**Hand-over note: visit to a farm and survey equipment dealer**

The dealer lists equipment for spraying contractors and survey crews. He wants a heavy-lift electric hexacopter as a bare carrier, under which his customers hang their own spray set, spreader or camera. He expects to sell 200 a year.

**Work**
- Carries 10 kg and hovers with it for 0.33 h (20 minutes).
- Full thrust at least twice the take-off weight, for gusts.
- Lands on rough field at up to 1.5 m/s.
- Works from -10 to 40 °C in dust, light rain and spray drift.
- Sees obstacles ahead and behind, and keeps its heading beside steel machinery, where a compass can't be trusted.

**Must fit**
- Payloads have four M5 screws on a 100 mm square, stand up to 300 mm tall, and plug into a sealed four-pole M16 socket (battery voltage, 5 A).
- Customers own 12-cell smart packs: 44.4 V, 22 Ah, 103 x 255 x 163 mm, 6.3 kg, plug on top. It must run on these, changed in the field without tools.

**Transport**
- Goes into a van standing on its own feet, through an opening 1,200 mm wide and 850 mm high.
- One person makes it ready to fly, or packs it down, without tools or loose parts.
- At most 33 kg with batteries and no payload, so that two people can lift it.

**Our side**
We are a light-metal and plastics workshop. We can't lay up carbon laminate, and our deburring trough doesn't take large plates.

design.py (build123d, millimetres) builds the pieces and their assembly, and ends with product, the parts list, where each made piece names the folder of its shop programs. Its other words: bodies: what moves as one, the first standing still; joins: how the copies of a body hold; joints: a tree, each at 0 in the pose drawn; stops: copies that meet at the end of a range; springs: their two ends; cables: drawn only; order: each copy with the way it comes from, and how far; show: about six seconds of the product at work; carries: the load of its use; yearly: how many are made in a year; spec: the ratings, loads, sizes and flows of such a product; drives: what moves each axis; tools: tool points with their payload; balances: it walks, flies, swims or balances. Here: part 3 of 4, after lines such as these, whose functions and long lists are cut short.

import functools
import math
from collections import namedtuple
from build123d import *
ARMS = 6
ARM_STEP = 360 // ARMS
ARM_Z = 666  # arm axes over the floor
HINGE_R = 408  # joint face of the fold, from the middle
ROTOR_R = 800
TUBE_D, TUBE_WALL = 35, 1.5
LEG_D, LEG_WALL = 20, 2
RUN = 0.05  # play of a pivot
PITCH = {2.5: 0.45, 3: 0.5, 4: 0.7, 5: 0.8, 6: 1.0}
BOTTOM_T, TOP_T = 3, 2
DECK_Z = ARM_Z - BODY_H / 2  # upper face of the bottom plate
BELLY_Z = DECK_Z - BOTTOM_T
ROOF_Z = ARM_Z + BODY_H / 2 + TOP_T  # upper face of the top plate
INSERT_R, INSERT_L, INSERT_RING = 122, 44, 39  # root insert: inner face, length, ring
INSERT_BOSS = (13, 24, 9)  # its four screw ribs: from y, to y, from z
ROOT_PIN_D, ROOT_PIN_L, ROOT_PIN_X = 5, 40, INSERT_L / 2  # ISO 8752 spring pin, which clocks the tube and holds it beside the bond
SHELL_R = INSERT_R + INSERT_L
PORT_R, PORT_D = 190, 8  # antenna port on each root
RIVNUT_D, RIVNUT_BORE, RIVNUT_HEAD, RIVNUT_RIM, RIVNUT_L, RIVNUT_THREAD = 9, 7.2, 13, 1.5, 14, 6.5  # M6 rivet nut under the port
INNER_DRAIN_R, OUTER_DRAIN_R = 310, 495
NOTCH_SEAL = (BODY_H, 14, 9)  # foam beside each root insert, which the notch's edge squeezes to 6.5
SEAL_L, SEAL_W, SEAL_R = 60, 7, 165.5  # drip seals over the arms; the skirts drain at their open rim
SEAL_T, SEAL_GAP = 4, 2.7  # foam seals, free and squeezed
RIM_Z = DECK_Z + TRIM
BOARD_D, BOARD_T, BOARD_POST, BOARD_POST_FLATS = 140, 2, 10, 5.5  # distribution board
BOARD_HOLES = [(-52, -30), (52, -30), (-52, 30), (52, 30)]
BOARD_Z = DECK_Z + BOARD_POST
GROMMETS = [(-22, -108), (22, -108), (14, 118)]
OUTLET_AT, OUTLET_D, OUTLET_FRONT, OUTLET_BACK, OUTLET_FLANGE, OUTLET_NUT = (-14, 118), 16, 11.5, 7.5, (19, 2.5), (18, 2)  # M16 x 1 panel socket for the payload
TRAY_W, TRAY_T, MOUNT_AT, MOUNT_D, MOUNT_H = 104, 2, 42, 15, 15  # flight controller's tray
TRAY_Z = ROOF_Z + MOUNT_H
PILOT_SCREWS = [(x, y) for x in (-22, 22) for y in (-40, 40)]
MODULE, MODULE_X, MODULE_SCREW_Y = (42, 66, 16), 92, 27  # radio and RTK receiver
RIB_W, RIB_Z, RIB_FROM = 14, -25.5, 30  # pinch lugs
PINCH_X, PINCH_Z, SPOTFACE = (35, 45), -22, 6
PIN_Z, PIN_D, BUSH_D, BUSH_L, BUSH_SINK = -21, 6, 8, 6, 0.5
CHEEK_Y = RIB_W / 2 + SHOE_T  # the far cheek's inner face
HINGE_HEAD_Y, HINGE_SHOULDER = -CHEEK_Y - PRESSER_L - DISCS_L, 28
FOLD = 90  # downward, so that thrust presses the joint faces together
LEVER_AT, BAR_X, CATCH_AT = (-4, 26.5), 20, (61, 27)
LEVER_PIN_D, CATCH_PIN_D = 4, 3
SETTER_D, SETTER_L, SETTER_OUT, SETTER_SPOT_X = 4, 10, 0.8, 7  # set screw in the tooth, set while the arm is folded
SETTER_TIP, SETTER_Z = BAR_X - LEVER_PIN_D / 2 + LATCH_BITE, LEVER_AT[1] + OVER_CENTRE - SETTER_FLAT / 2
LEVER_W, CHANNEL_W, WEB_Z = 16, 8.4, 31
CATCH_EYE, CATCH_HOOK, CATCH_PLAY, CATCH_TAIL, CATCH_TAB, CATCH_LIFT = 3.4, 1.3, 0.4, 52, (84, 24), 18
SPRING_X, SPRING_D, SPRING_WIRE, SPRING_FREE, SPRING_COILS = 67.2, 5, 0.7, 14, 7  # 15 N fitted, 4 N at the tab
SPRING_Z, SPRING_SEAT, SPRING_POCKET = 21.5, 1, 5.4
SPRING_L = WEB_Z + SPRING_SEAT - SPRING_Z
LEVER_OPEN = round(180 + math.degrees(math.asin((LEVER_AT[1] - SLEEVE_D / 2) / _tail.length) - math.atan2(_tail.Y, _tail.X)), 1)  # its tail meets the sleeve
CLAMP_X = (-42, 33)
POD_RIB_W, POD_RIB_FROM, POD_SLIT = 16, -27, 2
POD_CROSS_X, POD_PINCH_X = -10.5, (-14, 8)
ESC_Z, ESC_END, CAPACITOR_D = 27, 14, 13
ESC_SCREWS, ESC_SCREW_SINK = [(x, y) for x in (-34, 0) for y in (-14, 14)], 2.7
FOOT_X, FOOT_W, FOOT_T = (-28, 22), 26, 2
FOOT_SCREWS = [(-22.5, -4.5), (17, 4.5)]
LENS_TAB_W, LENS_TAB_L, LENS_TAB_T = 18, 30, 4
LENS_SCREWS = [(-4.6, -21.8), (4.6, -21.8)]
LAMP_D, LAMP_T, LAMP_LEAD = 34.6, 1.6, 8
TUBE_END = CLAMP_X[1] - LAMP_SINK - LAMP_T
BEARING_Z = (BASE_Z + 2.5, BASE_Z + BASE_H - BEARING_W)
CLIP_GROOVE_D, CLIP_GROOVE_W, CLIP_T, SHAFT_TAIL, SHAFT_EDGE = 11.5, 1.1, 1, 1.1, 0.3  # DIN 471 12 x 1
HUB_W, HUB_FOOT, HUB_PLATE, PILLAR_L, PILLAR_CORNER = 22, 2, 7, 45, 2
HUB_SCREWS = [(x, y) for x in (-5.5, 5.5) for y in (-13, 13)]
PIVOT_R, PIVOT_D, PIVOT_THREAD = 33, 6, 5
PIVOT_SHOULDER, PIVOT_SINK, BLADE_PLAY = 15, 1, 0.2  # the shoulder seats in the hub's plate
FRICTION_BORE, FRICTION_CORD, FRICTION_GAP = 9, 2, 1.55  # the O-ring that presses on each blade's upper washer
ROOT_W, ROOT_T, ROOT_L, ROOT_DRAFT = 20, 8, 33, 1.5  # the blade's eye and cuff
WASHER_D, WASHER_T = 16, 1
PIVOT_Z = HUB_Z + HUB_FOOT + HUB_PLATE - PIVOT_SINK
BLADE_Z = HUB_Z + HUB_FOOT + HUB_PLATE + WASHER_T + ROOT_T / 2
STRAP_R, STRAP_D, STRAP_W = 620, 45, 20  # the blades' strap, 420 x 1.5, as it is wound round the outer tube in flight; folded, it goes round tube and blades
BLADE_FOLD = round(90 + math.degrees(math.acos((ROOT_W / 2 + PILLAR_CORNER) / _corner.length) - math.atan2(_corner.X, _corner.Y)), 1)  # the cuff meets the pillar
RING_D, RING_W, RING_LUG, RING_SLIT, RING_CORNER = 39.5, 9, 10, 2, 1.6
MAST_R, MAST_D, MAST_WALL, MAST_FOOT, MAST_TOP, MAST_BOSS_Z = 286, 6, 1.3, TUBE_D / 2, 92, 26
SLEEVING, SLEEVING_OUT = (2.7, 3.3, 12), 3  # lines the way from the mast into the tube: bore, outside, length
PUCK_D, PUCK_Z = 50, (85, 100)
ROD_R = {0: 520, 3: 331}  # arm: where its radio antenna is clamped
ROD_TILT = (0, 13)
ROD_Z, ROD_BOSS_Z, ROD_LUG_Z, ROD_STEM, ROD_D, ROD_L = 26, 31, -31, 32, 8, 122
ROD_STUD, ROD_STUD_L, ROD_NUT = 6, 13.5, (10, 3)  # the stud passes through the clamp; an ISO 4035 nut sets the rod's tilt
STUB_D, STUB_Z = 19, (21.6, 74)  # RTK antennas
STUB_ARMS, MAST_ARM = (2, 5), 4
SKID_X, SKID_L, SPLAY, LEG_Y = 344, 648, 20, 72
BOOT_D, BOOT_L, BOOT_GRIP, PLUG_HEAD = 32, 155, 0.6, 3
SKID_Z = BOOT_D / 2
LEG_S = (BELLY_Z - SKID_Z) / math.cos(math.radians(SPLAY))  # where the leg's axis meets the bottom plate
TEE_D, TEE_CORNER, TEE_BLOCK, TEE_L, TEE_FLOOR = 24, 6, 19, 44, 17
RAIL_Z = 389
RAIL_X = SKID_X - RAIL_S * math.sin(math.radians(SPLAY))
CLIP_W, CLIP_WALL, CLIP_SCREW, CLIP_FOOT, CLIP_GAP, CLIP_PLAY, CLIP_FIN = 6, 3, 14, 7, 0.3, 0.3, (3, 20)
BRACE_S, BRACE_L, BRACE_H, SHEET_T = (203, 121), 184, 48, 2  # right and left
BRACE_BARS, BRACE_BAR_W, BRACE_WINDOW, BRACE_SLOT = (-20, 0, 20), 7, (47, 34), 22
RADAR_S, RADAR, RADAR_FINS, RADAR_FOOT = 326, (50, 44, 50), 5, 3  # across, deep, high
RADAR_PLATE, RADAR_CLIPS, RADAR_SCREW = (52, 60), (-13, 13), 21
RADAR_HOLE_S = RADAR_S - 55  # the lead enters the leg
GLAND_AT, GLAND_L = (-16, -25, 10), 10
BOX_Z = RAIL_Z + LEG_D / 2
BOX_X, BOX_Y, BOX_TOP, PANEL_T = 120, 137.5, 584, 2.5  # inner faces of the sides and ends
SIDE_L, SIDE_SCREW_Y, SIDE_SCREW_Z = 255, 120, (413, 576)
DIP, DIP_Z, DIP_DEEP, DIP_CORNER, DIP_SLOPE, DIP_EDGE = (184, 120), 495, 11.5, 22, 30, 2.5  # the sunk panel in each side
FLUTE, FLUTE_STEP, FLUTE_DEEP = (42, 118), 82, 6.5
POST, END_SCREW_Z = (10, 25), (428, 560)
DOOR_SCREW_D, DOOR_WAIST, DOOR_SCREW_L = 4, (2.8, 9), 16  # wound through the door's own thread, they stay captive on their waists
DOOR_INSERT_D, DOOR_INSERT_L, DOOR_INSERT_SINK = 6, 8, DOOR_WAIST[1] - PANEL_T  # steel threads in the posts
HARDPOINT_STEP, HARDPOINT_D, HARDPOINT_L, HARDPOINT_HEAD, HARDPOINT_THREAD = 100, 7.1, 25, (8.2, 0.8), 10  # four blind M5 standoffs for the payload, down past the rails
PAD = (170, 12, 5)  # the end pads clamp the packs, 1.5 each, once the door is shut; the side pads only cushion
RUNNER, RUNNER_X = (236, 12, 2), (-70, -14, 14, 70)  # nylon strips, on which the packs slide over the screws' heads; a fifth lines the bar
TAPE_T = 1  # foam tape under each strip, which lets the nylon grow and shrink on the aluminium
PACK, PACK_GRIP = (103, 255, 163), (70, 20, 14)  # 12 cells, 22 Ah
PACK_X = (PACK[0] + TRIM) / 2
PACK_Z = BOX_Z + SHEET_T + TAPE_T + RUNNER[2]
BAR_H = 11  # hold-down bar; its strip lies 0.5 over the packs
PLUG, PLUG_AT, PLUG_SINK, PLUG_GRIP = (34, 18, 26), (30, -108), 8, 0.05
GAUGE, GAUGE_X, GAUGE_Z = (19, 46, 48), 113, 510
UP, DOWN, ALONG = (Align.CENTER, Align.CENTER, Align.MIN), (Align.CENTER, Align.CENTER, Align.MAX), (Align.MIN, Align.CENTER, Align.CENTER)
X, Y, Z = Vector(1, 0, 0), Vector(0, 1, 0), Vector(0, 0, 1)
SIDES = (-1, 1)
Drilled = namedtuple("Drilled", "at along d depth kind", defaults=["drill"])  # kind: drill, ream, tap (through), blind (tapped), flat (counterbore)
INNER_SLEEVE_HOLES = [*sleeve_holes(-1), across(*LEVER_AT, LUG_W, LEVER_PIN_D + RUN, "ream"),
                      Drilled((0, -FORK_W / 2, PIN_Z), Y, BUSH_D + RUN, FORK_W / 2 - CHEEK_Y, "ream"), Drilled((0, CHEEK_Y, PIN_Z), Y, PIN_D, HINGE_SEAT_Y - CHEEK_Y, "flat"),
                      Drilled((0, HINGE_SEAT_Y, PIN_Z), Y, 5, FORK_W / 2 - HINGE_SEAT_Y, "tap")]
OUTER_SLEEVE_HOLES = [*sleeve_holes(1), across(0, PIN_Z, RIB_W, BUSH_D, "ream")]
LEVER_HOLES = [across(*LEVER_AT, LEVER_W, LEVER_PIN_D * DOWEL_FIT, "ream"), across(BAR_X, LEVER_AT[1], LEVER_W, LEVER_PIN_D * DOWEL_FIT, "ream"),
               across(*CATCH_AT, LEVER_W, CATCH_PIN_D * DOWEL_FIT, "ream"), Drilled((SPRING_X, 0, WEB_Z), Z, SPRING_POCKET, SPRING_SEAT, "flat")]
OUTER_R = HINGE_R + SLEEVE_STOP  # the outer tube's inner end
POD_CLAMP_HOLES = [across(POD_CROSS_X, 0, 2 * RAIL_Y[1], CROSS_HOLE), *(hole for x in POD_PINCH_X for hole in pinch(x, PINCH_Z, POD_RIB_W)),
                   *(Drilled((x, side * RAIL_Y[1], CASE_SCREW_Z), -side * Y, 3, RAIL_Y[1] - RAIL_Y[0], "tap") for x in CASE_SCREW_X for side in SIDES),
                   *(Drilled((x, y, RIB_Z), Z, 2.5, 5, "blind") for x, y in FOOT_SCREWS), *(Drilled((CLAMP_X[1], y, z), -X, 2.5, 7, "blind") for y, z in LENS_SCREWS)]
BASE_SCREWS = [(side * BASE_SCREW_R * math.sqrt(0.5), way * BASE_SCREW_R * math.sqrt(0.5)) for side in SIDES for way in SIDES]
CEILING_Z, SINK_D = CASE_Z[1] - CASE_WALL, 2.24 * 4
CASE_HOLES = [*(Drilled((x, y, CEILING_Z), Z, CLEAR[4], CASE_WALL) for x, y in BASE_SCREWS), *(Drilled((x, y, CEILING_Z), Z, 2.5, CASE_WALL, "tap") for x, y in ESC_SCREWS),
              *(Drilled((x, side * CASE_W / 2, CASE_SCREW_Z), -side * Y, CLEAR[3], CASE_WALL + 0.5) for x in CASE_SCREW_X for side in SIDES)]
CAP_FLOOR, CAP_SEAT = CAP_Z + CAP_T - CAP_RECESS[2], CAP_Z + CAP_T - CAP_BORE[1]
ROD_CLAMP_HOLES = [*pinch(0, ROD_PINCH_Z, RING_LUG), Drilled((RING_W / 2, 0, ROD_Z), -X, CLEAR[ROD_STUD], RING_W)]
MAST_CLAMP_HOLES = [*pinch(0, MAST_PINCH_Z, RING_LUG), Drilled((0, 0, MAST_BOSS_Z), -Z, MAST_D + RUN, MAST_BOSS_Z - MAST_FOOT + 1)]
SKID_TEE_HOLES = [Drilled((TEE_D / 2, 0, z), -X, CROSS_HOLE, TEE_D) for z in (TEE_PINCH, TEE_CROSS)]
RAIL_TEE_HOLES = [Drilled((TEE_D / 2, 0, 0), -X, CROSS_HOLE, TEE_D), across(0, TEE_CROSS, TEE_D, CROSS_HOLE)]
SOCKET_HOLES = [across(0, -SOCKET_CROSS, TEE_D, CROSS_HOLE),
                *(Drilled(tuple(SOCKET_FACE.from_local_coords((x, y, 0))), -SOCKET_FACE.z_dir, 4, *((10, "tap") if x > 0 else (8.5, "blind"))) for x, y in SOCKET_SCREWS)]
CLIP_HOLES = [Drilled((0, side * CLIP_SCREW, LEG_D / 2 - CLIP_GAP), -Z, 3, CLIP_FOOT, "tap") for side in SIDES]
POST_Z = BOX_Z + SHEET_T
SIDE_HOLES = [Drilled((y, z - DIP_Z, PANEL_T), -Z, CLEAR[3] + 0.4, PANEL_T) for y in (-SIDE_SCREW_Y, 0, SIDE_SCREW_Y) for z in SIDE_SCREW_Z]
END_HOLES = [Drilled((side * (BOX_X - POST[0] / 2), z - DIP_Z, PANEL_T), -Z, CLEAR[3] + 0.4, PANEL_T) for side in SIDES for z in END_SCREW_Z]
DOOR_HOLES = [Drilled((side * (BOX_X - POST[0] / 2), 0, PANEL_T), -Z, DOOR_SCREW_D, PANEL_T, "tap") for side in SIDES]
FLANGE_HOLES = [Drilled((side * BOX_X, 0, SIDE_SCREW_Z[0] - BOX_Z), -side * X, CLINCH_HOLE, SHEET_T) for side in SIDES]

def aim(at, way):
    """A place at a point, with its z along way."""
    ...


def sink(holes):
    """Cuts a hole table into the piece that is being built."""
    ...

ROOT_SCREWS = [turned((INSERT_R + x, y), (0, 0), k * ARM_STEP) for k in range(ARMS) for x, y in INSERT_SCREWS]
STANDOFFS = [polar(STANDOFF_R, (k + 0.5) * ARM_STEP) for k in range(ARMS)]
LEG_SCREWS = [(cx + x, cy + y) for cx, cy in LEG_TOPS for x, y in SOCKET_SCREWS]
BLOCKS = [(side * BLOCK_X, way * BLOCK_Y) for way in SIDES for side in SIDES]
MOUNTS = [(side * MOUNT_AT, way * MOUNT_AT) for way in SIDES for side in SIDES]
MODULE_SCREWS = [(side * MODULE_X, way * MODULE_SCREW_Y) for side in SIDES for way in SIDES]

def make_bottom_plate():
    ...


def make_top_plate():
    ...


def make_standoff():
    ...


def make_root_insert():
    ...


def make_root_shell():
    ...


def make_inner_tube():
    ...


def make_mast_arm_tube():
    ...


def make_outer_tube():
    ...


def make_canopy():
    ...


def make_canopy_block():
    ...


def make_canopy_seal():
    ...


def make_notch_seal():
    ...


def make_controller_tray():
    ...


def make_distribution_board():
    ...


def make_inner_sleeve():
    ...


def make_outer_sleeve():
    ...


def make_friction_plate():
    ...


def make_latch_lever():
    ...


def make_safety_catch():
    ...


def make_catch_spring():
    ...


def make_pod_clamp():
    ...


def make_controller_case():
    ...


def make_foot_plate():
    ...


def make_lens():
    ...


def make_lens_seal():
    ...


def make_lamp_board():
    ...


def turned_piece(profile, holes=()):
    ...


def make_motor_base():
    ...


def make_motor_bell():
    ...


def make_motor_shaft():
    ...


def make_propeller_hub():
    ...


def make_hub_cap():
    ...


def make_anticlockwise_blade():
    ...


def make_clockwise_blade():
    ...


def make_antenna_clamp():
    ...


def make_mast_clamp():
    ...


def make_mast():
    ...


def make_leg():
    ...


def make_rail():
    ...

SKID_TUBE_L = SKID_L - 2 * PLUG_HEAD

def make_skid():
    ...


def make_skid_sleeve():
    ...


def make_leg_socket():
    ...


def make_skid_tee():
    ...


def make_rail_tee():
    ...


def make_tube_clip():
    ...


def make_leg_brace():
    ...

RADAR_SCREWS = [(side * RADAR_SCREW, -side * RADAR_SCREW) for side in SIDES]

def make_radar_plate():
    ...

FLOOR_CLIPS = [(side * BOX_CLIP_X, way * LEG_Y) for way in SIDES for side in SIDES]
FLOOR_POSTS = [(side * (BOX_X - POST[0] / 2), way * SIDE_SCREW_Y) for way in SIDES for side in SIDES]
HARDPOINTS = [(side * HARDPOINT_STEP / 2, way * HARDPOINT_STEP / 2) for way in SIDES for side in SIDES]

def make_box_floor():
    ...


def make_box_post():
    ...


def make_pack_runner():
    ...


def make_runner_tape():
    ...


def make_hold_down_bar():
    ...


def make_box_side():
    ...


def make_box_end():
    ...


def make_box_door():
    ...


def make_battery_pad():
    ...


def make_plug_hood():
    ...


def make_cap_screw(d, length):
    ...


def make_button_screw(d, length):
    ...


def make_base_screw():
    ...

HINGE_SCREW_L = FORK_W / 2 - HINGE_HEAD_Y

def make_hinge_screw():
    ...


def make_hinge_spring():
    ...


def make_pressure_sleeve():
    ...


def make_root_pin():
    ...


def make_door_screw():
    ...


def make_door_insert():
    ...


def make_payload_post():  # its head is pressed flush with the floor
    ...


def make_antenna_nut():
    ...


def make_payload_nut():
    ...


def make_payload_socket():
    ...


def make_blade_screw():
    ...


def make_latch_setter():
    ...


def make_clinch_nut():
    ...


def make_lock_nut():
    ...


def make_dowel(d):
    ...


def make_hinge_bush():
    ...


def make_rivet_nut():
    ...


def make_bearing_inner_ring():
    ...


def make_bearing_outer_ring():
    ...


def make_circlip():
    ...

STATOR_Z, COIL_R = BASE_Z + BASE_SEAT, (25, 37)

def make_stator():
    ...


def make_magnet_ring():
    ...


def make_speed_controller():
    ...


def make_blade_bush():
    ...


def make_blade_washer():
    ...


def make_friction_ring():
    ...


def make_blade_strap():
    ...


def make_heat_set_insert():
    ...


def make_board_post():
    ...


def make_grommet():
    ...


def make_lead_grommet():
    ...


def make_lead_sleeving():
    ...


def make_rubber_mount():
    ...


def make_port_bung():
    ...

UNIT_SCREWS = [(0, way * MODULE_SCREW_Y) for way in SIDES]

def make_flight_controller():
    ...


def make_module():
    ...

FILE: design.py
def make_satellite_puck():
    r, (low, top) = PUCK_D / 2, PUCK_Z
    return turned_piece([(0, top), (r - 4, top - 0.5), (r, top - 2.5), (r, top - 5), (r - 6, low + 4), (6, low + 2), (5, low), ((MAST_D + RUN) / 2, low), ((MAST_D + RUN) / 2, MAST_TOP), (0, MAST_TOP)])


STUD_Z = (TUBE_D / 2 - RIVNUT_L, TUBE_D / 2 + RIVNUT_RIM)


def make_rtk_antenna():
    r, (low, top) = STUB_D / 2, STUB_Z
    return turned_piece([(0, top), (r - 1.5, top), (r, top - 1.5), (r, low), (PORT_D / 2 - 0.1, low), (PORT_D / 2 - 0.1, STUD_Z[1]), (3, STUD_Z[1]), (3, STUD_Z[0]), (0, STUD_Z[0])])


def make_radio_antenna():
    with BuildPart() as antenna:
        with Locations(aim((0, 0, 0), X)):
            Cylinder(ROD_STUD / 2, ROD_STUD_L, align=DOWN)
            Cylinder(ROD_D / 2 + 0.5, 9, align=UP)
            Cylinder(ROD_D / 2 - 0.7, ROD_STEM - RING_W / 2, align=UP)
        with Locations(aim((ROD_STEM - RING_W / 2, ROD_D / 2 + 1, 0), -Y)):
            Cylinder(ROD_D / 2 + 0.6, 16, align=UP)  # the elbow
            Cylinder(ROD_D / 2, ROD_L, align=UP)
        fillet(antenna.edges().group_by(Axis.Y)[0], 2)
    return antenna.part


def make_radar():
    width, deep, high = RADAR
    with BuildPart() as radar:
        with Locations((0, 0, RADAR_FOOT)):
            Box(width, high, deep / 2, align=UP)
            Box(width - 6, high - 8, deep, align=UP)
        with Locations((0, 0, RADAR_FOOT + deep / 2 + 2), (0, 0, deep - 1)):
            Box(width, high - 2, 4, align=UP)
        with Locations((0, high / 2, RADAR_FOOT + deep / 4)), GridLocations((width - 12) / (RADAR_FINS - 1), 1, RADAR_FINS, 1):
            Box(4, 6, deep / 2 - 4, mode=Mode.SUBTRACT)  # cooling fins
        with Locations(*RADAR_SCREWS):
            Cylinder(3.5, RADAR_FOOT, align=UP)
        with Locations(aim(GLAND_AT, -Y)):
            Cylinder(5, GLAND_L, align=UP)  # cable gland
        sink([Drilled((x, y, 0), Z, 3, 6) for x, y in RADAR_SCREWS])
    return radar.part


def make_skid_plug():
    r, shank = LEG_D / 2, (LEG_D + BOOT_GRIP) / 2 - LEG_WALL
    return turned_piece([(0, PLUG_HEAD), (r - 0.5, PLUG_HEAD), (r, PLUG_HEAD - 0.5), (r, 0), (shank, 0), (shank, -9), (shank - 1, -11), (shank - 3, -11), (shank - 3, 0), (0, 0)])


def make_battery_pack():
    with BuildPart() as pack:
        Box(*PACK, align=UP)
        fillet(pack.edges().filter_by(Axis.Z), 5)
        chamfer(pack.edges().filter_by(Plane.XY), 3)  # leads in onto the runners
        with Locations(*[(side * (PACK_X - PLUG_AT[0]), PLUG_AT[1], PACK[2]) for side in SIDES]):  # power and charging sockets
            Box(PLUG[0] - 8, PLUG[1] - 6, PLUG_SINK, align=DOWN, mode=Mode.SUBTRACT)
        with Locations((0, PLUG_AT[1] + PLUG[1] + PACK_GRIP[1], PACK[2])):  # finger grip
            Box(*PACK_GRIP, align=DOWN, mode=Mode.SUBTRACT)
    return pack.part


def make_battery_plug():
    with BuildPart() as plug:
        Box(*PLUG, align=UP)
        fillet(plug.edges().filter_by(Axis.Z), 4)
        Box(PLUG[0] - 8, PLUG[1] - 6 + PLUG_GRIP, PLUG_SINK, align=DOWN)
    return plug.part


def make_arming_switch():
    with BuildPart() as switch:
        Box(*GAUGE, align=(Align.CENTER, Align.MIN, Align.CENTER))
        fillet(switch.edges().filter_by(Axis.Y), 2)
        with Locations((GAUGE[0] / 2, GAUGE[1] / 2 + 4, 0), (GAUGE[0] / 2, 8, 0)):
            Box(3, 6, GAUGE[2] - 18, mode=Mode.SUBTRACT)
        with Locations(aim((0, GAUGE[1], 0), Y)):
            Cylinder(6, 2, align=UP)
    return switch.part

# ---------------------------------------------------------------- places
ARM = [Rot(0, 0, k * ARM_STEP) * Pos(0, 0, ARM_Z) for k in range(ARMS)]
HINGE = [arm * Pos(HINGE_R, 0, 0) for arm in ARM]
POD = [arm * Pos(ROTOR_R, 0, 0) for arm in ARM]
BLADE = [[pod * Rot(0, 0, 90 * side) * Pos(PIVOT_R, 0, BLADE_Z) for side in SIDES] for pod in POD]
PLAIN_ARMS = [k for k in range(ARMS) if k != MAST_ARM]
GEAR = [Rot(0, 0, turn) for turn in (0, 180)]  # right side, left side
SKID = [side * Pos(SKID_X, 0, SKID_Z) for side in GEAR]
LEG = [skid * Pos(0, way * LEG_Y, 0) * Rot(0, -SPLAY, 0) for skid in SKID for way in SIDES]
RAIL_TEE = [side * Plane((RAIL_X, way * LEG_Y, RAIL_Z), x_dir=-Y, z_dir=-X).location for side in GEAR for way in SIDES]
BRACE = [skid * Rot(0, -SPLAY, 0) * Plane((LEG_D / 2, 0, s), x_dir=Y, z_dir=X).location for skid, s in zip(SKID, BRACE_S)]
RADAR_AT = [leg * Pos(0, LEG_D / 2, RADAR_S) * Rot(0, SPLAY, 0) * Plane((0, 0, 0), x_dir=-X, z_dir=Y).location for leg in LEG[1::2]]
CLIP = [*(leg * Plane((0, 0, BRACE_S[j // 2] + s), x_dir=Z, z_dir=X).location for j, leg in enumerate(LEG) for s in BRACE_BARS),
        *(leg * Plane((0, 0, RADAR_S + s), x_dir=Z, z_dir=Y).location for leg in LEG[1::2] for s in RADAR_CLIPS), *(Pos(x, y, RAIL_Z) for x, y in FLOOR_CLIPS)]
BOX_SIDE = [side * Plane((BOX_X, 0, DIP_Z), x_dir=Y, z_dir=X).location for side in GEAR]
BOX_END = [side * Plane((0, -BOX_Y, DIP_Z), x_dir=X, z_dir=-Y).location for side in GEAR]  # front, rear
PADS = [*(end * Pos(0, 0, -FLUTE_DEEP - PAD[2]) for end in BOX_END), *(side * Pos(0, 0, -DIP_DEEP - PAD[2]) for side in BOX_SIDE)]
RUNNERS = [*(Pos(x, 0, POST_Z) * Rot(0, 0, 90) for x in RUNNER_X), Pos(0, 0, SIDE_SCREW_Z[1] - BAR_H / 2) * Rot(180, 0, 0)]
NOTCH_SEALS = [arm * Plane((SHELL_R - NOTCH_SEAL[1] / 2, side * INSERT_BOSS[1], 0), x_dir=Z, z_dir=side * Y).location for arm in ARM for side in SIDES]
SPARE_ARMS = [k for k in range(ARMS) if k not in STUB_ARMS]
ROD = [ARM[k] * Pos(r, 0, 0) for k, r in ROD_R.items()]
MAST = ARM[MAST_ARM] * Pos(MAST_R, 0, 0)
PLUG_Z = PACK_Z + PACK[2]
EYELETS = [*(ARM[k] * aim((r, 0, -TUBE_D / 2), -Z) for k, r in zip(ROD_R, (OUTER_DRAIN_R, INNER_DRAIN_R))), *(leg * aim((0, LEG_D / 2, RADAR_HOLE_S), Y) for leg in LEG[1::2])]


def seated(place, hole, lift=0):
    """Where a screw stands that enters this hole, its head lift outside the mouth."""
    return place * aim(Vector(hole.at) - hole.along * lift, -hole.along)


def behind(place, hole):
    """Where the nut of a through bolt stands."""
    return place * aim(Vector(hole.at) + hole.along * hole.depth, hole.along)


def over(spots, z, way=Z):
    return [aim((x, y, z), way) for x, y in spots]


ARM_BOLTS = [(place, hole) for k in range(ARMS) for place, hole in ((HINGE[k], INNER_SLEEVE_HOLES[0]), (HINGE[k], OUTER_SLEEVE_HOLES[0]), (POD[k], POD_CLAMP_HOLES[0]))]
GEAR_BOLTS = [(place, hole) for leg, rail_tee in zip(LEG, RAIL_TEE) for place, holes in ((leg, SKID_TEE_HOLES), (rail_tee, RAIL_TEE_HOLES), (leg * Pos(0, 0, LEG_S), SOCKET_HOLES[:1])) for hole in holes]

if __name__ == "__main__":
    built = functools.cache(lambda make, *sizes: make(*sizes))
    assembly = Compound(children=[
        Pos(0, 0, BELLY_Z) * make_bottom_plate(),  # Bottom plate-1
        Pos(0, 0, ROOF_Z - TOP_T) * make_top_plate(),  # Top plate-1
        *[at * built(make_standoff) for at in over(STANDOFFS, DECK_Z)],  # Standoff
        *[at * built(make_cap_screw, 3, 8) for at in over(STANDOFFS, BELLY_Z, -Z) + over(STANDOFFS, ROOF_Z)],  # Standoff screw
        *[arm * Pos(INSERT_R, 0, 0) * built(make_root_insert) for arm in ARM],  # Root insert
        *[at * built(make_cap_screw, 4, 10) for at in over(ROOT_SCREWS, BELLY_Z, -Z) + over(ROOT_SCREWS, ROOF_Z)],  # Root screw
        *[arm * Pos(SHELL_R, 0, 0) * built(make_root_shell) for arm in ARM],  # Root shell
        *[ARM[k] * Pos(INSERT_R, 0, 0) * built(make_inner_tube) for k in PLAIN_ARMS],  # Inner tube
        ARM[MAST_ARM] * Pos(INSERT_R, 0, 0) * make_mast_arm_tube(),  # Mast arm tube-1
        *[arm * Pos(INSERT_R + ROOT_PIN_X, -ROOT_PIN_L / 2, 0) * Rot(90, 0, 90) * built(make_root_pin) for arm in ARM],  # Root pin
        *[arm * Pos(PORT_R, 0, TUBE_D / 2) * built(make_rivet_nut) for arm in ARM],  # Rivet nut
        *[ARM[k] * Pos(PORT_R, 0, 0) * built(make_port_bung) for k in SPARE_ARMS],  # Port bung
        *[at * built(make_notch_seal) for at in NOTCH_SEALS],  # Notch seal
        Pos(0, 0, RIM_Z) * make_canopy(),  # Canopy-1
        *[Pos(x, y, DECK_Z) * Rot(0, 0, 180 * (y < 0)) * built(make_canopy_block) for x, y in BLOCKS],  # Canopy block
        *[at * built(make_heat_set_insert) for at in over(BLOCKS, DECK_Z, -Z)],  # Canopy insert
        *[at * built(make_cap_screw, 3, 8) for at in over(BLOCKS, BELLY_Z, -Z)],  # Canopy screw
        *[Rot(0, 0, k * ARM_STEP) * Pos(SEAL_R, 0, ROOF_Z) * Rot(0, 0, 90) * built(make_canopy_seal) for k in range(ARMS)],  # Canopy seal
        *[at * built(make_board_post) for at in over(BOARD_HOLES, DECK_Z)],  # Board post
        Pos(0, 0, BOARD_Z) * make_distribution_board(),  # Distribution board-1
        *[at * built(make_button_screw, 3, 6) for at in over(BOARD_HOLES, BELLY_Z, -Z) + over(BOARD_HOLES, BOARD_Z + BOARD_T)],  # Board screw
        *[at * built(make_grommet) for at in over(GROMMETS, BELLY_Z)],  # Grommet
        Pos(*OUTLET_AT, DECK_Z) * make_payload_socket(),  # Payload socket-1
        aim((*OUTLET_AT, BELLY_Z), -Z) * make_payload_nut(),  # Payload nut-1
        *[at * built(make_rubber_mount) for at in over(MOUNTS, ROOF_Z)],  # Rubber mount
        Pos(0, 0, TRAY_Z) * make_controller_tray(),  # Controller tray-1
        Pos(0, 0, TRAY_Z + TRAY_T) * make_flight_controller(),  # Flight controller-1
        Pos(-MODULE_X, 0, ROOF_Z) * built(make_module),  # Radio-1
        Pos(MODULE_X, 0, ROOF_Z) * built(make_module),  # RTK receiver-1
        *[at * built(make_button_screw, 3, 6) for at in over(PILOT_SCREWS, TRAY_Z, -Z) + over(MODULE_SCREWS, ROOF_Z - TOP_T, -Z)],  # Avionics screw

        *[at * built(make_inner_sleeve) for at in HINGE],  # Inner sleeve
        *[at * built(make_outer_sleeve) for at in HINGE],  # Outer sleeve
        *[at * aim((0, side * (RIB_W / 2 - BUSH_SINK), PIN_Z), -side * Y) * built(make_hinge_bush) for at in HINGE for side in SIDES],  # Hinge bush
        *[at * Pos(0, y, PIN_Z) * Rot(90, 0, 0) * built(make_friction_plate) for at in HINGE for y in (-RIB_W / 2, CHEEK_Y)],  # Friction plate
        *[at * aim((0, -CHEEK_Y, PIN_Z), -Y) * built(make_pressure_sleeve) for at in HINGE],  # Pressure sleeve
        *[at * aim((0, HINGE_HEAD_Y, PIN_Z), Y) * built(make_hinge_spring) for at in HINGE],  # Hinge spring
        *[at * aim((0, HINGE_HEAD_Y, PIN_Z), -Y) * built(make_hinge_screw) for at in HINGE],  # Hinge screw
        *[at * aim((way * x, -RIB_W / 2, PINCH_Z), -Y) * built(make_cap_screw, 3, 12) for at in HINGE for way in SIDES for x in PINCH_X],  # Sleeve screw
        *[seated(*bolt) * built(make_cap_screw, 3, 45) for bolt in ARM_BOLTS],  # Arm bolt
        *[behind(*bolt) * built(make_lock_nut) for bolt in ARM_BOLTS],  # Arm nut
        *[at * aim((SETTER_TIP - SETTER_L, 0, SETTER_Z), -X) * built(make_latch_setter) for at in HINGE],  # Latch setter
        *[at * built(make_latch_lever) for at in HINGE],  # Latch lever
        *[behind(at, LEVER_HOLES[0]) * Pos(0, 0, -LEVER_W) * built(make_dowel, LEVER_PIN_D) for at in HINGE],  # Lever pin
        *[behind(at, LEVER_HOLES[1]) * Pos(0, 0, -LEVER_W) * built(make_dowel, LEVER_PIN_D) for at in HINGE],  # Latch bar
        *[behind(at, LEVER_HOLES[2]) * Pos(0, 0, -LEVER_W) * built(make_dowel, CATCH_PIN_D) for at in HINGE],  # Catch pin
        *[at * built(make_safety_catch) for at in HINGE],  # Safety catch
        *[at * Pos(SPRING_X, 0, SPRING_Z) * built(make_catch_spring) for at in HINGE],  # Catch spring
        *[arm * Pos(OUTER_R, 0, 0) * built(make_outer_tube) for arm in ARM],  # Outer tube

        *[at * built(make_pod_clamp) for at in POD],  # Pod clamp
        *[at * aim((x, -POD_RIB_W / 2, PINCH_Z), -Y) * built(make_cap_screw, 3, 16) for at in POD for x in POD_PINCH_X],  # Pod screw
        *[at * Pos(0, 0, RIB_Z - FOOT_T) * built(make_foot_plate) for at in POD],  # Foot plate
        *[at * spot * built(make_button_screw, 2.5, 6) for at in POD for spot in over(FOOT_SCREWS, RIB_Z - FOOT_T, -Z)],  # Foot screw
        *[at * aim((TUBE_END, 0, 0), X) * built(make_lamp_board) for at in POD],  # Lamp board
        *[at * aim((TUBE_END + LAMP_T - (SEAL_T - SEAL_GAP) / 2, 0, 0), X) * built(make_lens_seal) for at in POD],  # Lens seal
        *[at * Plane((CLAMP_X[1], 0, 0), x_dir=Y, z_dir=X).location * built(make_lens) for at in POD],  # Lens
        *[at * aim((CLAMP_X[1] + LENS_TAB_T, y, z), X) * built(make_cap_screw, 2.5, 10) for at in POD for y, z in LENS_SCREWS],  # Lens screw
        *[at * built(make_controller_case) for at in POD],  # Controller case
        *[seated(at, hole) * built(make_button_screw, 3, 10) for at in POD for hole in CASE_HOLES[-4:]],  # Case screw
        *[at * built(make_speed_controller) for at in POD],  # Speed controller
        *[at * spot * built(make_button_screw, 2.5, 10) for at in POD for spot in over(ESC_SCREWS, ESC_Z + ESC_SCREW_SINK, -Z)],  # Controller screw
        *[at * built(make_motor_base) for at in POD],  # Motor base
        *[at * spot * built(make_base_screw) for at in POD for spot in over(BASE_SCREWS, CEILING_Z, -Z)],  # Base screw
        *[at * built(make_stator) for at in POD],  # Stator
        *[at * Pos(0, 0, z) * built(make_bearing_outer_ring) for at in POD for z in BEARING_Z],  # Bearing outer ring
        *[at * Pos(0, 0, z) * built(make_bearing_inner_ring) for at in POD for z in BEARING_Z],  # Bearing inner ring
        *[at * built(make_magnet_ring) for at in POD],  # Magnet ring
        *[at * built(make_motor_bell) for at in POD],  # Motor bell
        *[at * built(make_motor_shaft) for at in POD],  # Motor shaft
        *[at * Pos(0, 0, BEARING_Z[0] - CLIP_T - RUN) * built(make_circlip) for at in POD],  # Circlip
        *[at * built(make_propeller_hub) for at in POD],  # Propeller hub
        *[at * built(make_hub_cap) for at in POD],  # Hub cap
        *[at * spot * built(make_cap_screw, 3, 30) for at in POD for spot in over(HUB_SCREWS, CAP_FLOOR)],  # Hub screw
        *[at * Pos(0, 0, PIVOT_Z + PIVOT_SHOULDER - BLADE_Z) * built(make_blade_screw) for pair in BLADE for at in pair],  # Blade screw
        *[at * Pos(0, 0, ROOT_T / 2 + WASHER_T + FRICTION_GAP / 2) * built(make_friction_ring) for pair in BLADE for at in pair],  # Friction ring
        *[at * Pos(0, 0, z) * built(make_blade_washer) for pair in BLADE for at in pair for z in (-ROOT_T / 2 - WASHER_T, ROOT_T / 2)],  # Blade washer
        *[at * built(make_blade_bush) for pair in BLADE for at in pair],  # Blade bush
        *[at * built(make_anticlockwise_blade) for pair in BLADE[0::2] for at in pair],  # Anticlockwise blade
        *[at * built(make_clockwise_blade) for pair in BLADE[1::2] for at in pair],  # Clockwise blade
        *[arm * aim((STRAP_R - STRAP_W / 2, 0, 0), X) * built(make_blade_strap) for arm in ARM],  # Blade strap

        *[at * built(make_antenna_clamp) for at in ROD],  # Antenna clamp
        *[at * Pos(RING_W / 2, 0, ROD_Z) * Rot(-tilt, 0, 0) * built(make_radio_antenna) for at, tilt in zip(ROD, ROD_TILT)],  # Radio antenna
        *[at * Plane((-RING_W / 2, 0, ROD_Z), x_dir=Y, z_dir=-X).location * built(make_antenna_nut) for at in ROD],  # Antenna nut
        MAST * make_mast_clamp(),  # Mast clamp-1
        MAST * Pos(0, 0, MAST_FOOT) * make_mast(),  # Mast-1
        MAST * Pos(0, 0, MAST_FOOT - SLEEVING_OUT) * make_lead_sleeving(),  # Lead sleeving-1
        MAST * make_satellite_puck(),  # Satellite puck-1
        *[seated(at, holes[0]) * built(make_cap_screw, 3, 10) for at, holes in zip((*ROD, MAST), (ROD_CLAMP_HOLES, ROD_CLAMP_HOLES, MAST_CLAMP_HOLES))],  # Ring screw
        *[ARM[k] * Pos(PORT_R, 0, 0) * built(make_rtk_antenna) for k in STUB_ARMS],  # RTK antenna
        *[at * built(make_lead_grommet) for at in EYELETS],  # Lead grommet

        *[at * built(make_skid) for at in SKID],  # Skid
        *[at * aim((0, way * SKID_L / 2, 0), -way * Y) * built(make_skid_sleeve) for at in SKID for way in SIDES],  # Skid sleeve
        *[at * aim((0, way * SKID_TUBE_L / 2, 0), way * Y) * built(make_skid_plug) for at in SKID for way in SIDES],  # Skid plug
        *[at * built(make_skid_tee) for at in LEG],  # Skid tee
        *[at * Pos(0, 0, TEE_FLOOR) * built(make_leg) for at in LEG],  # Leg
        *[at * built(make_rail_tee) for at in RAIL_TEE],  # Rail tee
        *[Pos(0, way * LEG_Y, RAIL_Z) * built(make_rail) for way in SIDES],  # Rail
        *[at * Pos(0, 0, LEG_S) * built(make_leg_socket) for at in LEG],  # Leg socket
        *[at * built(make_cap_screw, 4, 10) for at in over(LEG_SCREWS, DECK_Z)],  # Socket screw
        *[seated(*bolt) * built(make_button_screw, 3, 30) for bolt in GEAR_BOLTS],  # Gear bolt
        *[behind(*bolt) * built(make_lock_nut) for bolt in GEAR_BOLTS],  # Gear nut
        *[at * built(make_tube_clip) for at in CLIP],  # Tube clip
        *[seated(at, hole, CLIP_GAP + SHEET_T) * built(make_button_screw, 3, 8) for at in CLIP for hole in CLIP_HOLES],  # Clip screw
        *[at * built(make_leg_brace) for at in BRACE],  # Leg brace
        *[at * built(make_radar_plate) for at in RADAR_AT],  # Radar plate
        *[at * Pos(0, 0, SHEET_T) * built(make_radar) for at in RADAR_AT],  # Radar
        *[at * spot * built(make_button_screw, 3, 6) for at in RADAR_AT for spot in over(RADAR_SCREWS, 0, -Z)],  # Radar screw

        Pos(0, 0, BOX_Z) * make_box_floor(),  # Box floor-1
        *[behind(Pos(0, 0, BOX_Z), hole) * built(make_clinch_nut) for hole in FLANGE_HOLES],  # Clinch nut
        *[at * built(make_payload_post) for at in over(HARDPOINTS, POST_Z)],  # Payload post
        *[Pos(x, math.copysign(BOX_Y - POST[1] / 2, y), POST_Z) * Rot(0, 0, 180 * (y < 0)) * built(make_box_post) for x, y in FLOOR_POSTS],  # Box post
        *[at * built(make_button_screw, 3, 8) for at in over(FLOOR_POSTS, BOX_Z, -Z)],  # Post screw
        Pos(0, 0, SIDE_SCREW_Z[1]) * make_hold_down_bar(),  # Hold-down bar-1
        *[at * built(make_box_side) for at in BOX_SIDE],  # Box side
        *[seated(at, hole) * built(make_button_screw, 3, 8) for at in BOX_SIDE for hole in SIDE_HOLES],  # Side screw
        BOX_END[1] * make_box_end(),  # Box end-1
        *[seated(BOX_END[1], hole) * built(make_button_screw, 3, 8) for hole in END_HOLES],  # End screw
        BOX_END[0] * make_box_door(),  # Box door-1
        *[seated(BOX_END[0], hole) * built(make_door_screw) for hole in DOOR_HOLES],  # Door screw
        *[seated(BOX_END[0], hole, -PANEL_T - DOOR_INSERT_SINK) * built(make_door_insert) for hole in DOOR_HOLES],  # Door insert
        *[at * built(make_runner_tape) for at in RUNNERS],  # Runner tape
        *[at * Pos(0, 0, TAPE_T) * built(make_pack_runner) for at in RUNNERS],  # Pack runner
        *[at * built(make_battery_pad) for at in PADS],  # Battery pad
        *[Pos(side * PACK_X, 0, PACK_Z) * built(make_battery_pack) for side in SIDES],  # Battery pack
        *[Pos(side * PLUG_AT[0], PLUG_AT[1], PLUG_Z) * built(make_battery_plug) for side in SIDES],  # Battery plug
        *[Pos(side * PLUG_AT[0], PLUG_AT[1], PLUG_Z) * Rot(0, 0, 90 - 90 * side) * built(make_plug_hood) for side in SIDES],  # Plug hood
        Pos(GAUGE_X, BOX_Y + PANEL_T, GAUGE_Z) * make_arming_switch(),  # Arming switch-1
    ])


# ---------------------------------------------------------------- product
def made(name, material, finish):
    return {name: {"folder": name.lower().replace(" ", "_").replace("-", "_"), "material": material, "finish": finish}}


def unit(name, material, finish, grams, **more):
    return {"bought": name, "material": material, "finish": finish, "grams": grams, **more}


def tapped(d, start, end, male=False):
    return {"male": male, "d": d, "pitch": PITCH[d], "from": list(start), "to": list(end)}


def tapped_under(spots, depth):
    return [tapped(3, (x, y, 0), (x, y, depth)) for x, y in spots]


BLACK, PLASTIC, BRIGHT, DARK = "#1c1c1f anodised", "#1c1c1f plastic", "stainless steel", "blackened steel"
AL, AL_HARD, AL_SHEET = "aluminium 6061-T6", "aluminium 7075-T6", "aluminium 5052-H32"
MADE = [
    (AL, BLACK, ["Bottom plate", "Top plate", "Standoff", "Root insert", "Controller tray", "Pod clamp", "Foot plate", "Controller case", "Motor base", "Motor bell",
                 "Antenna clamp", "Mast clamp", "Mast", "Skid tee", "Rail tee", "Leg socket", "Tube clip", "Leg brace", "Radar plate", "Box post", "Hold-down bar"]),
    (AL_HARD, BLACK, ["Inner tube", "Mast arm tube", "Outer tube", "Inner sleeve", "Outer sleeve", "Latch lever", "Safety catch", "Propeller hub", "Hub cap", "Leg", "Skid", "Rail"]),
    (AL_SHEET, BLACK, ["Box floor"]),
    ("phosphor bronze", "bronze", ["Friction plate"]),
    ("PA6-GF30", PLASTIC, ["Root shell"]),
    ("PA6-GF30", "#333336 plastic", ["Anticlockwise blade", "Clockwise blade"]),
    ("PA6", PLASTIC, ["Pack runner"]),
    ("ASA", PLASTIC, ["Canopy", "Canopy block", "Box side", "Box end", "Box door"]),
    ("PC", "#1fae32 plastic", ["Lens"]),
    ("foam", "black rubber", ["Canopy seal", "Notch seal", "Battery pad", "Lens seal"]),
    ("rubber EPDM", "black rubber", ["Skid sleeve", "Plug hood"]),
    ("stainless steel 420", BRIGHT, ["Motor shaft"]),
    ("stainless spring steel 301", BRIGHT, ["Catch spring"]),
    ("FR4", "green plastic", ["Distribution board", "Lamp board"]),
]
# Screws that join metal to metal and have no lock nut go in with threadlocker. It cracks PC and ASA, so the lens, canopy, side and end screws have a nylon patch and get 0.25 N m; the door's go in dry
# Blades are weighed and paired to 0.05 g, each propeller is trimmed with tape on a knife-edge balancer, and each bell is balanced to G6.3 with putty in its fan's channels
STANDARD = [
    (DARK, {"Standoff screw": "ISO4762 M3x8", "Root screw": "ISO4762 M4x10", "Canopy screw": "ISO4762 M3x8", "Board screw": "ISO7380 M3x6", "Controller screw": "ISO7380 M2.5x10", "Avionics screw": "ISO7380 M3x6",
            "Sleeve screw": "ISO4762 M3x12", "Pod screw": "ISO4762 M3x16", "Foot screw": "ISO7380 M2.5x6", "Lens screw": "ISO4762 M2.5x10", "Case screw": "ISO7380 M3x10", "Base screw": "ISO10642 M4x10",
            "Hub screw": "ISO4762 M3x30", "Antenna nut": "ISO4035 M6", "Ring screw": "ISO4762 M3x10", "Socket screw": "ISO4762 M4x10", "Gear bolt": "ISO7380 M3x30", "Gear nut": "ISO10511 M3",
            "Clip screw": "ISO7380 M3x8", "Radar screw": "ISO7380 M3x6", "Post screw": "ISO7380 M3x8", "End screw": "ISO7380 M3x8"}),
    (BRIGHT, {"Arm bolt": "ISO4762 M3x45", "Arm nut": "ISO10511 M3", "Side screw": "ISO7380 M3x8", "Catch pin": "ISO2338 3x16", "Bearing outer ring": "BEARING 6901", "Bearing inner ring": "BEARING 6901"}),
    ("brass", {"Canopy insert": "INSERT M3x4"}),
    ("black rubber", {"Friction ring": "ORING 9x2"}),
    ("zinc steel", {"Clinch nut": "CLINCH M3"}),
]
MOTOR = "frameless brushless outrunner motor 78 x 16, 36 slots, 42 poles, 120 KV, 48 V 3.1 kW"
OUTLET = "sealed circular panel socket M16 x 1 with nut, 4 female contacts, 125 V, 5 A"
BOUGHT = {
    # the magnet ring is pressed onto the bell with retaining compound, and four screws off the axis drive the hub
    "Stator": unit(MOTOR, "electrical steel and copper", "copper", 310),
    "Magnet ring": unit(MOTOR, "steel and neodymium magnets", "#1e1e21 paint", 145),
    "Speed controller": unit("potted brushless speed controller, 14S, 80 A, opto-isolated PWM input, 12 V lamp output, bullet sockets, flying leads in a moulded boot", "potted circuit board", PLASTIC, 85),  # on thermal paste
    "Circlip": unit("shaft circlip DIN 471 12 x 1, groove 11.5 x 1.1", "spring steel", "blackened spring steel", 0.5, flexible=True),
    "Blade washer": unit("nylon washer M6, 6.4 x 16 x 1", "PA6", "dark grey plastic", 0.2),
    "Blade screw": unit("low-head shoulder screw 6 x 15, M5 x 6, 12.9", "alloy steel 42CrMo4", DARK, 5.3, threads=[tapped(PIVOT_THREAD, (0, 0, -PIVOT_SHOULDER), (0, 0, PIVOT_SINK - HUB_PLATE - PIVOT_SHOULDER), True)]),
    "Hinge bush": unit("wrapped composite bush 6 x 8 x 6", "mild steel strip with sintered bronze and PTFE lining", "tin-plated steel", 0.99),
    "Hinge screw": unit("low-head shoulder screw 6 x 28, M5, hardened stainless", "stainless steel 420", BRIGHT, 7.8, threads=[tapped(5, (0, 0, -HINGE_SHOULDER), (0, 0, -HINGE_SCREW_L), True)]),
    "Hinge spring": unit("stack of four disc springs DIN 2093 A, 12.5 x 6.2 x 0.7, two by two, 3.4 free, 1.2 kN at 3", "spring steel", "blackened spring steel", 2),
    "Pressure sleeve": unit("ground spacer sleeve 6 x 8 x 7.5, stainless", "stainless steel 303", BRIGHT, 1.3),
    "Latch bar": unit("hardened dowel pin 4 m6 x 16, steel, ISO 8734", "hardened steel, 60 HRC", DARK, 1.58),
    "Lever pin": unit("hardened dowel pin 4 m6 x 16, martensitic stainless C1, ISO 8734", "hardened stainless steel 420", BRIGHT, 1.58),
    "Latch setter": unit("flat-point socket set screw ISO 4026 M4 x 10, 45H, with nylon patch", "alloy steel 42CrMo4", DARK, 0.85, threads=[tapped(SETTER_D, (0, 0, 0), (0, 0, SETTER_OUT - SETTER_L), True)]),
    "Root pin": unit("slotted spring pin ISO 8752 5 x 40, heavy duty, 17.54 kN", "spring steel", "oiled spring steel", 3.687),
    "Blade bush": unit("knurled brass mould-in bush 6.2 x 11.5 x 8", "brass", "brass", 5),
    "Blade strap": unit("hook-and-loop strap 20 x 1.5, hooks on one face and loops on the other, cut to 420", "PA6 hook-and-loop tape", "black rubber", 4),  # glued by one end
    "Door screw": unit("captive knurled thumb screw M4 x 16, low head 16 x 3.5, waisted shank", "stainless steel 303", DARK, 6.5, threads=[tapped(DOOR_SCREW_D, (0, 0, -DOOR_WAIST[1]), (0, 0, -DOOR_SCREW_L), True)]),
    "Door insert": unit("self-locking stainless thread insert, M4 inside, M6 outside, 8 long", "stainless steel 303", BRIGHT, 1,
                        threads=[tapped(d, (0, 0, 0), (0, 0, -DOOR_INSERT_L), d == DOOR_INSERT_D) for d in (DOOR_SCREW_D, DOOR_INSERT_D)]),
    "Payload post": unit("self-clinching standoff M5 x 25, blind thread, steel", "zinc steel", DARK, 6.2, threads=[tapped(5, (0, 0, -HARDPOINT_L), (0, 0, HARDPOINT_THREAD - HARDPOINT_L))]),

    "Payload socket": unit(OUTLET, "zinc alloy, nickel plated", "nickel", 12, threads=[{"male": True, "d": OUTLET_D, "pitch": 1, "from": [0, 0, 0], "to": [0, 0, -OUTLET_FRONT]}]),
    "Payload nut": unit(OUTLET, "brass, nickel plated", "nickel", 1, threads=[{"male": False, "d": OUTLET_D, "pitch": 1, "from": [0, 0, 0], "to": [0, 0, OUTLET_NUT[1]]}]),
    "Port bung": unit("stepped rubber bung for an 8 mm hole", "rubber EPDM", "black rubber", 0.3),
    # the rivet nut is set with a bulge inside the tube
    "Rivet nut": unit("blind rivet nut M6, flat head, sheet 0.5-3, steel", "zinc steel", DARK, 4.28, threads=[tapped(6, (0, 0, RIVNUT_THREAD - RIVNUT_L), (0, 0, -RIVNUT_L))]),
    "Board post": unit("hexagon standoff M3 x 10, female-female, 5.5 across flats, brass", "brass", "brass", 1.76, threads=[tapped(3, (0, 0, z), (0, 0, BOARD_POST / 2)) for z in (0, BOARD_POST)]),
    "Grommet": unit("nylon snap-in cable bush for a 20 mm hole, bore 17, 3 mm panel", "PA6", PLASTIC, 1, flexible=True),
    "Lead grommet": unit("slit rubber cable grommet for a 5 mm hole, bore 3.2, 2 mm panel", "rubber EPDM", "black rubber", 0.1),
    "Lead sleeving": unit("nylon cable sleeving 3.3 x 2.7, cut to 12", "PA6", PLASTIC, 0.04),
    "Rubber mount": unit("hollow silicone damper ball 15 x 15 for 8 mm holes, 30 Shore A, 0.7 N/mm, for 50 g", "silicone", "black rubber", 1.5),
    "Flight controller": unit("flight controller with inertial unit and barometer, two 5 V inputs, 3 W, PWM, serial and CAN ports", "aluminium case", "dark grey paint", 120, threads=tapped_under(PILOT_SCREWS, 5)),
    "Radio": unit("control and data radio, 2.4 GHz, 12 V 4 W", "aluminium case", "dark grey paint", 70, threads=tapped_under(UNIT_SCREWS, 5)),
    "RTK receiver": unit("dual-antenna RTK receiver, 5 V 1.5 W", "aluminium case", "dark grey paint", 55, threads=tapped_under(UNIT_SCREWS, 5)),
    "Satellite puck": unit("satellite receiver and compass puck, 12 V 0.5 W, terminated CAN, lead with loose crimp contacts", "ABS", "#c9c9cc plastic", 32),
    "RTK antenna": unit("helical RTK antenna, M6 stud, lead with a 3.6 mm MMCX plug", "ABS", PLASTIC, 20, threads=[tapped(6, (0, 0, STUD_Z[1]), (0, 0, STUD_Z[0]), True)]),
    "Radio antenna": unit("2.4 GHz rod antenna with elbow, M6 stud, lead with a 3.6 mm MMCX plug", "TPE", "#3a3a3d plastic", 14, threads=[tapped(ROD_STUD, (0, 0, 0), (-ROD_STUD_L, 0, 0), True)]),
    "Radar": unit("obstacle radar, 77 GHz, 12 V 3 W, serial, lead with loose crimp contacts", "aluminium case", PLASTIC, 110, threads=tapped_under(RADAR_SCREWS, 6)),
    "Skid plug": unit("rubber end plug for tube 20 x 2", "rubber EPDM", "black rubber", 2.5),
    "Runner tape": unit("double-sided acrylic foam tape 12 x 1, cut to 236", "acrylic foam", "dark grey plastic", 2),
    "Battery pack": unit("smart lithium battery pack, 12S 44.4 V 22 Ah, with protection board, fuse, thermistor and data line", "lithium polymer cells in a case", "#2a2a2d plastic", 6300),
    "Battery plug": unit("keyed anti-spark battery plug, two poles of 200 A and two data pins", "PA6", PLASTIC, 35),
    "Arming switch": unit("momentary arming and motor-stop push switch with battery gauge, 20 to 60 V, adhesive base", "ABS", PLASTIC, 35),
}


def nth(name, k, each=1):
    """The copies of a piece that belong to the k-th arm, leg or side."""
    return [f"{name}-{k * each + j + 1}" for j in range(each)]


def one(name, k=0):
    return f"{name}-{k + 1}"


def point(place, x=0, y=0, z=0):
    return [round(v, 3) for v in (place * Pos(x, y, z)).position]


def heading(place, way):
    return [round(v, 6) for v in (place * Pos(*way)).position - place.position]


def put(copies, way=Z, travel=40, place=Location()):
    return {"put": [copies] if isinstance(copies, str) else list(copies), "from": heading(place, way), "travel": travel}


def group(name, *steps):
    return {"group": name, "steps": [{"put": steps[0] if isinstance(steps[0], list) else [steps[0]]}, *steps[1:]]}


def inner_tube(k):
    return "Mast arm tube-1" if k == MAST_ARM else one("Inner tube", PLAIN_ARMS.index(k))


def blades(k):
    """The hands alternate, so that the rotors' torques cancel."""
    return nth("Clockwise blade" if k % 2 else "Anticlockwise blade", k // 2, 2)


def rod_parts(k):
    return [one(name, list(ROD_R).index(k)) for name in ("Antenna clamp", "Ring screw", "Radio antenna", "Antenna nut")] if k in ROD_R else []


def outer_rod(k):
    return rod_parts(k) if ROD_R.get(k, 0) > HINGE_R else []


BODIES, JOINS, JOINTS, STOPS, SPRINGS, DRIVES = {"frame": []}, [], [], [], [], []
for k in range(ARMS):
    n, hinge, pod = k + 1, HINGE[k], POD[k]
    sleeve, outer, lever, catch, hub = (one(name, k) for name in ("Inner sleeve", "Outer sleeve", "Latch lever", "Safety catch", "Propeller hub"))
    BODIES[f"arm {n}"] = [*(one(name, k) for name in ("Outer sleeve", "Latch setter", "Outer tube", "Blade strap", "Pod clamp", "Foot plate", "Lamp board", "Lens seal", "Lens", "Controller case", "Speed controller", "Motor base", "Stator")),
                          *(copy for name in ("Hinge bush", "Pod screw", "Foot screw", "Lens screw", "Bearing outer ring") for copy in nth(name, k, 2)), *nth("Case screw", k, 4), *nth("Base screw", k, 4),
                          *nth("Controller screw", k, 4), *nth("Sleeve screw", k, 4)[2:], *nth("Arm bolt", k, 3)[1:], *nth("Arm nut", k, 3)[1:], *outer_rod(k)]
    BODIES[f"lever {n}"] = [one(name, k) for name in ("Latch lever", "Lever pin", "Latch bar", "Catch pin", "Catch spring")]
    BODIES[f"catch {n}"] = [catch]
    BODIES[f"rotor {n}"] = [*(one(name, k) for name in ("Magnet ring", "Motor bell", "Motor shaft", "Circlip", "Propeller hub", "Hub cap")), *nth("Bearing inner ring", k, 2), *nth("Hub screw", k, 4),
                            *nth("Blade screw", k, 2), *nth("Friction ring", k, 2), *nth("Blade washer", k, 4)]
    JOINS += [[inner_tube(k), one("Root insert", k), "glue"], [inner_tube(k), one("Root shell", k), "glue"], [one("Rivet nut", k), inner_tube(k), "crimp"], [one("Canopy seal", k), "Top plate-1", "glue"],
              [one("Root pin", k), one("Root insert", k), "press"], *([seal, one("Root insert", k), "glue"] for seal in nth("Notch seal", k, 2)),
              [sleeve, inner_tube(k), "clamp"], [outer, one("Outer tube", k), "clamp"], [one("Pod clamp", k), one("Outer tube", k), "clamp"], [one("Blade strap", k), one("Outer tube", k), "glue"],
              *([bush, outer, "press"] for bush in nth("Hinge bush", k, 2)), *([one(pin, k), lever, "press"] for pin in ("Lever pin", "Latch bar", "Catch pin")),
              [one("Lamp board", k), one("Outer tube", k), "glue"],  # a bead of silicone, which peels off for repair
              [one("Stator", k), one("Motor base", k), "glue"], [one("Magnet ring", k), one("Motor bell", k), "press"],
              [one("Motor shaft", k), one("Motor bell", k), "press"], *([copy, one("Motor base", k), "press"] for copy in nth("Bearing outer ring", k, 2)),
              *([copy, one("Motor shaft", k), "press"] for copy in nth("Bearing inner ring", k, 2))]  # a push fit between the bell's nose and the circlip
    JOINTS += [
        {"name": f"lever {n}", "type": "hinge", "on": "frame", "moves": f"lever {n}", "at": point(hinge, LEVER_AT[0], 0, LEVER_AT[1]), "axis": heading(hinge, -Y), "range": [0, LEVER_OPEN],
         "after": {f"catch {n}": CATCH_LIFT}, "holds_by": [catch, outer]},
        {"name": f"catch {n}", "type": "hinge", "on": f"lever {n}", "moves": f"catch {n}", "at": point(hinge, CATCH_AT[0], 0, CATCH_AT[1]), "axis": heading(hinge, -Y), "range": [0, CATCH_LIFT]},
        {"name": f"fold {n}", "type": "hinge", "on": "frame", "moves": f"arm {n}", "at": point(hinge, 0, 0, PIN_Z), "axis": heading(hinge, Y), "range": [0, FOLD],
         "after": {f"catch {n}": CATCH_LIFT, f"lever {n}": 60}, "holds_by": [one("Latch bar", k), one("Latch setter", k)]},
        {"name": f"rotor {n}", "type": "hinge", "on": f"arm {n}", "moves": f"rotor {n}", "at": point(pod, 0, 0, STATOR_Z), "axis": [0, 0, -1 if k % 2 else 1]},
    ]
    STOPS += [{"joint": f"fold {n}", "at": at, "between": [outer, sleeve]} for at in (0, FOLD)] + [{"joint": f"catch {n}", "at": at, "between": [catch, lever]} for at in (0, CATCH_LIFT)]
    STOPS += [{"joint": f"lever {n}", "at": 0, "between": [lever, outer]}, {"joint": f"lever {n}", "at": LEVER_OPEN, "between": [lever, sleeve]}]
    for j, (letter, copy) in enumerate(zip("ab", blades(k))):
        name = f"blade {n}{letter}"
        BODIES[name] = [copy, one("Blade bush", 2 * k + j)]
        JOINS.append([copy, one("Blade bush", 2 * k + j), "overmould"])
        JOINTS.append({"name": name, "type": "hinge", "on": f"rotor {n}", "moves": name, "at": point(BLADE[k][j]), "axis": [0, 0, 1], "range": [-BLADE_FOLD, BLADE_FOLD], "holds_by": [one("Blade washer", 4 * k + 2 * j + 1), copy]})
        STOPS += [{"joint": name, "at": side * BLADE_FOLD, "between": [copy, hub]} for side in SIDES]
    SPRINGS.append({"copy": one("Catch spring", k), "from": [f"catch {n}", point(hinge, SPRING_X, 0, SPRING_Z)], "to": [f"lever {n}", point(hinge, SPRING_X, 0, SPRING_Z + SPRING_L)]})
    DRIVES.append({"joint": f"rotor {n}", "by": [one("Stator", k), one("Magnet ring", k)], "rated": 2.5, "peak": 5.5, "speed": 4300 * 6, "brake": False})

BODIES["arm 1"].append("Lead grommet-1")
JOINS += [*([one("Lead grommet", j), wall, "snap"] for j, wall in enumerate(("Outer tube-1", inner_tube(3), "Leg-2", "Leg-4"))),
          *([one("Grommet", j), "Bottom plate-1", "snap"] for j in range(len(GROMMETS))), *([one("Skid tee", j), one("Skid", j // 2), "clamp"] for j in range(4)),
          *([one(name, j), one("Skid", j // 2), "press"] for name in ("Skid sleeve", "Skid plug") for j in range(4)),
          *([one("Canopy block", j), "Canopy-1", "glue"] for j in range(4)), *([one("Canopy insert", j), one("Canopy block", j), "press"] for j in range(4)),  # knurled, and melted in
          *([one("Clinch nut", j), "Box floor-1", "press"] for j in range(2)), *([one("Payload post", j), "Box floor-1", "press"] for j in range(4)),
          *([one("Rubber mount", j), plate, "snap"] for j in range(4) for plate in ("Top plate-1", "Controller tray-1")),
          *([one("Port bung", j), one("Rivet nut", k), "press"] for j, k in enumerate(SPARE_ARMS)),
          *([one("Runner tape", j), face, "glue"] for j, base in enumerate((*["Box floor-1"] * len(RUNNER_X), "Hold-down bar-1")) for face in (base, one("Pack runner", j))),
          ["Antenna clamp-1", "Outer tube-1", "clamp"], ["Antenna clamp-2", inner_tube(3), "clamp"], ["Mast clamp-1", "Mast arm tube-1", "clamp"], ["Mast-1", "Mast clamp-1", "glue"], ["Satellite puck-1", "Mast-1", "glue"],
          ["Lead sleeving-1", "Mast-1", "glue"],
          *([one("Battery pad", j), base, "glue"] for j, base in enumerate(("Box door-1", "Box end-1", "Box side-1", "Box side-2"))),
          *([one("Battery plug", j), one("Battery pack", j), "press"] for j in range(2)),  # plugged in by hand, and held by its sprung contacts
          *(join for j in range(2) for join in ([one("Plug hood", j), one("Battery plug", j), "glue"], [one("Plug hood", j), one("Battery pack", j), "press"])),
          ["Arming switch-1", "Box end-1", "glue"]]


# ---------------------------------------------------------------- order of assembly
def bolt_steps(name, j, place, hole):
    return [put(one(f"{name} bolt", j), -hole.along, 50, place), put(one(f"{name} nut", j), hole.along, 10, place)]


def rod_steps(k, way):
    clamp, pinch_screw, antenna, nut = rod_parts(k)
    return [put(clamp, way, 130, ARM[k]), put(pinch_screw, -Y, 20, ARM[k]), put(antenna, X, 15, ARM[k]), put(nut, -X, 8, ARM[k])]


def root_group(k):
    arm, extras = ARM[k], []
    if k == MAST_ARM:
        extras = [put("Mast clamp-1", X, 130, arm), put("Ring screw-3", -Y, 20, arm)]
    if rod_parts(k) and not outer_rod(k):
        extras = rod_steps(k, X)[:2]
    return group(f"root {k + 1}", one("Root insert", k), put(inner_tube(k), X, 50, arm), put(one("Root pin", k), -Y, 45, arm), put(one("Rivet nut", k)), put(one("Root shell", k), X, 240, arm),
                 *(put(seal, side * Y, 10, arm) for side, seal in zip(SIDES, nth("Notch seal", k, 2))), *extras, put(one("Inner sleeve", k), X, 50, arm),
                 put(nth("Sleeve screw", k, 4)[:2], -Y, 25, arm), *bolt_steps("Arm", 3 * k, *ARM_BOLTS[3 * k]))
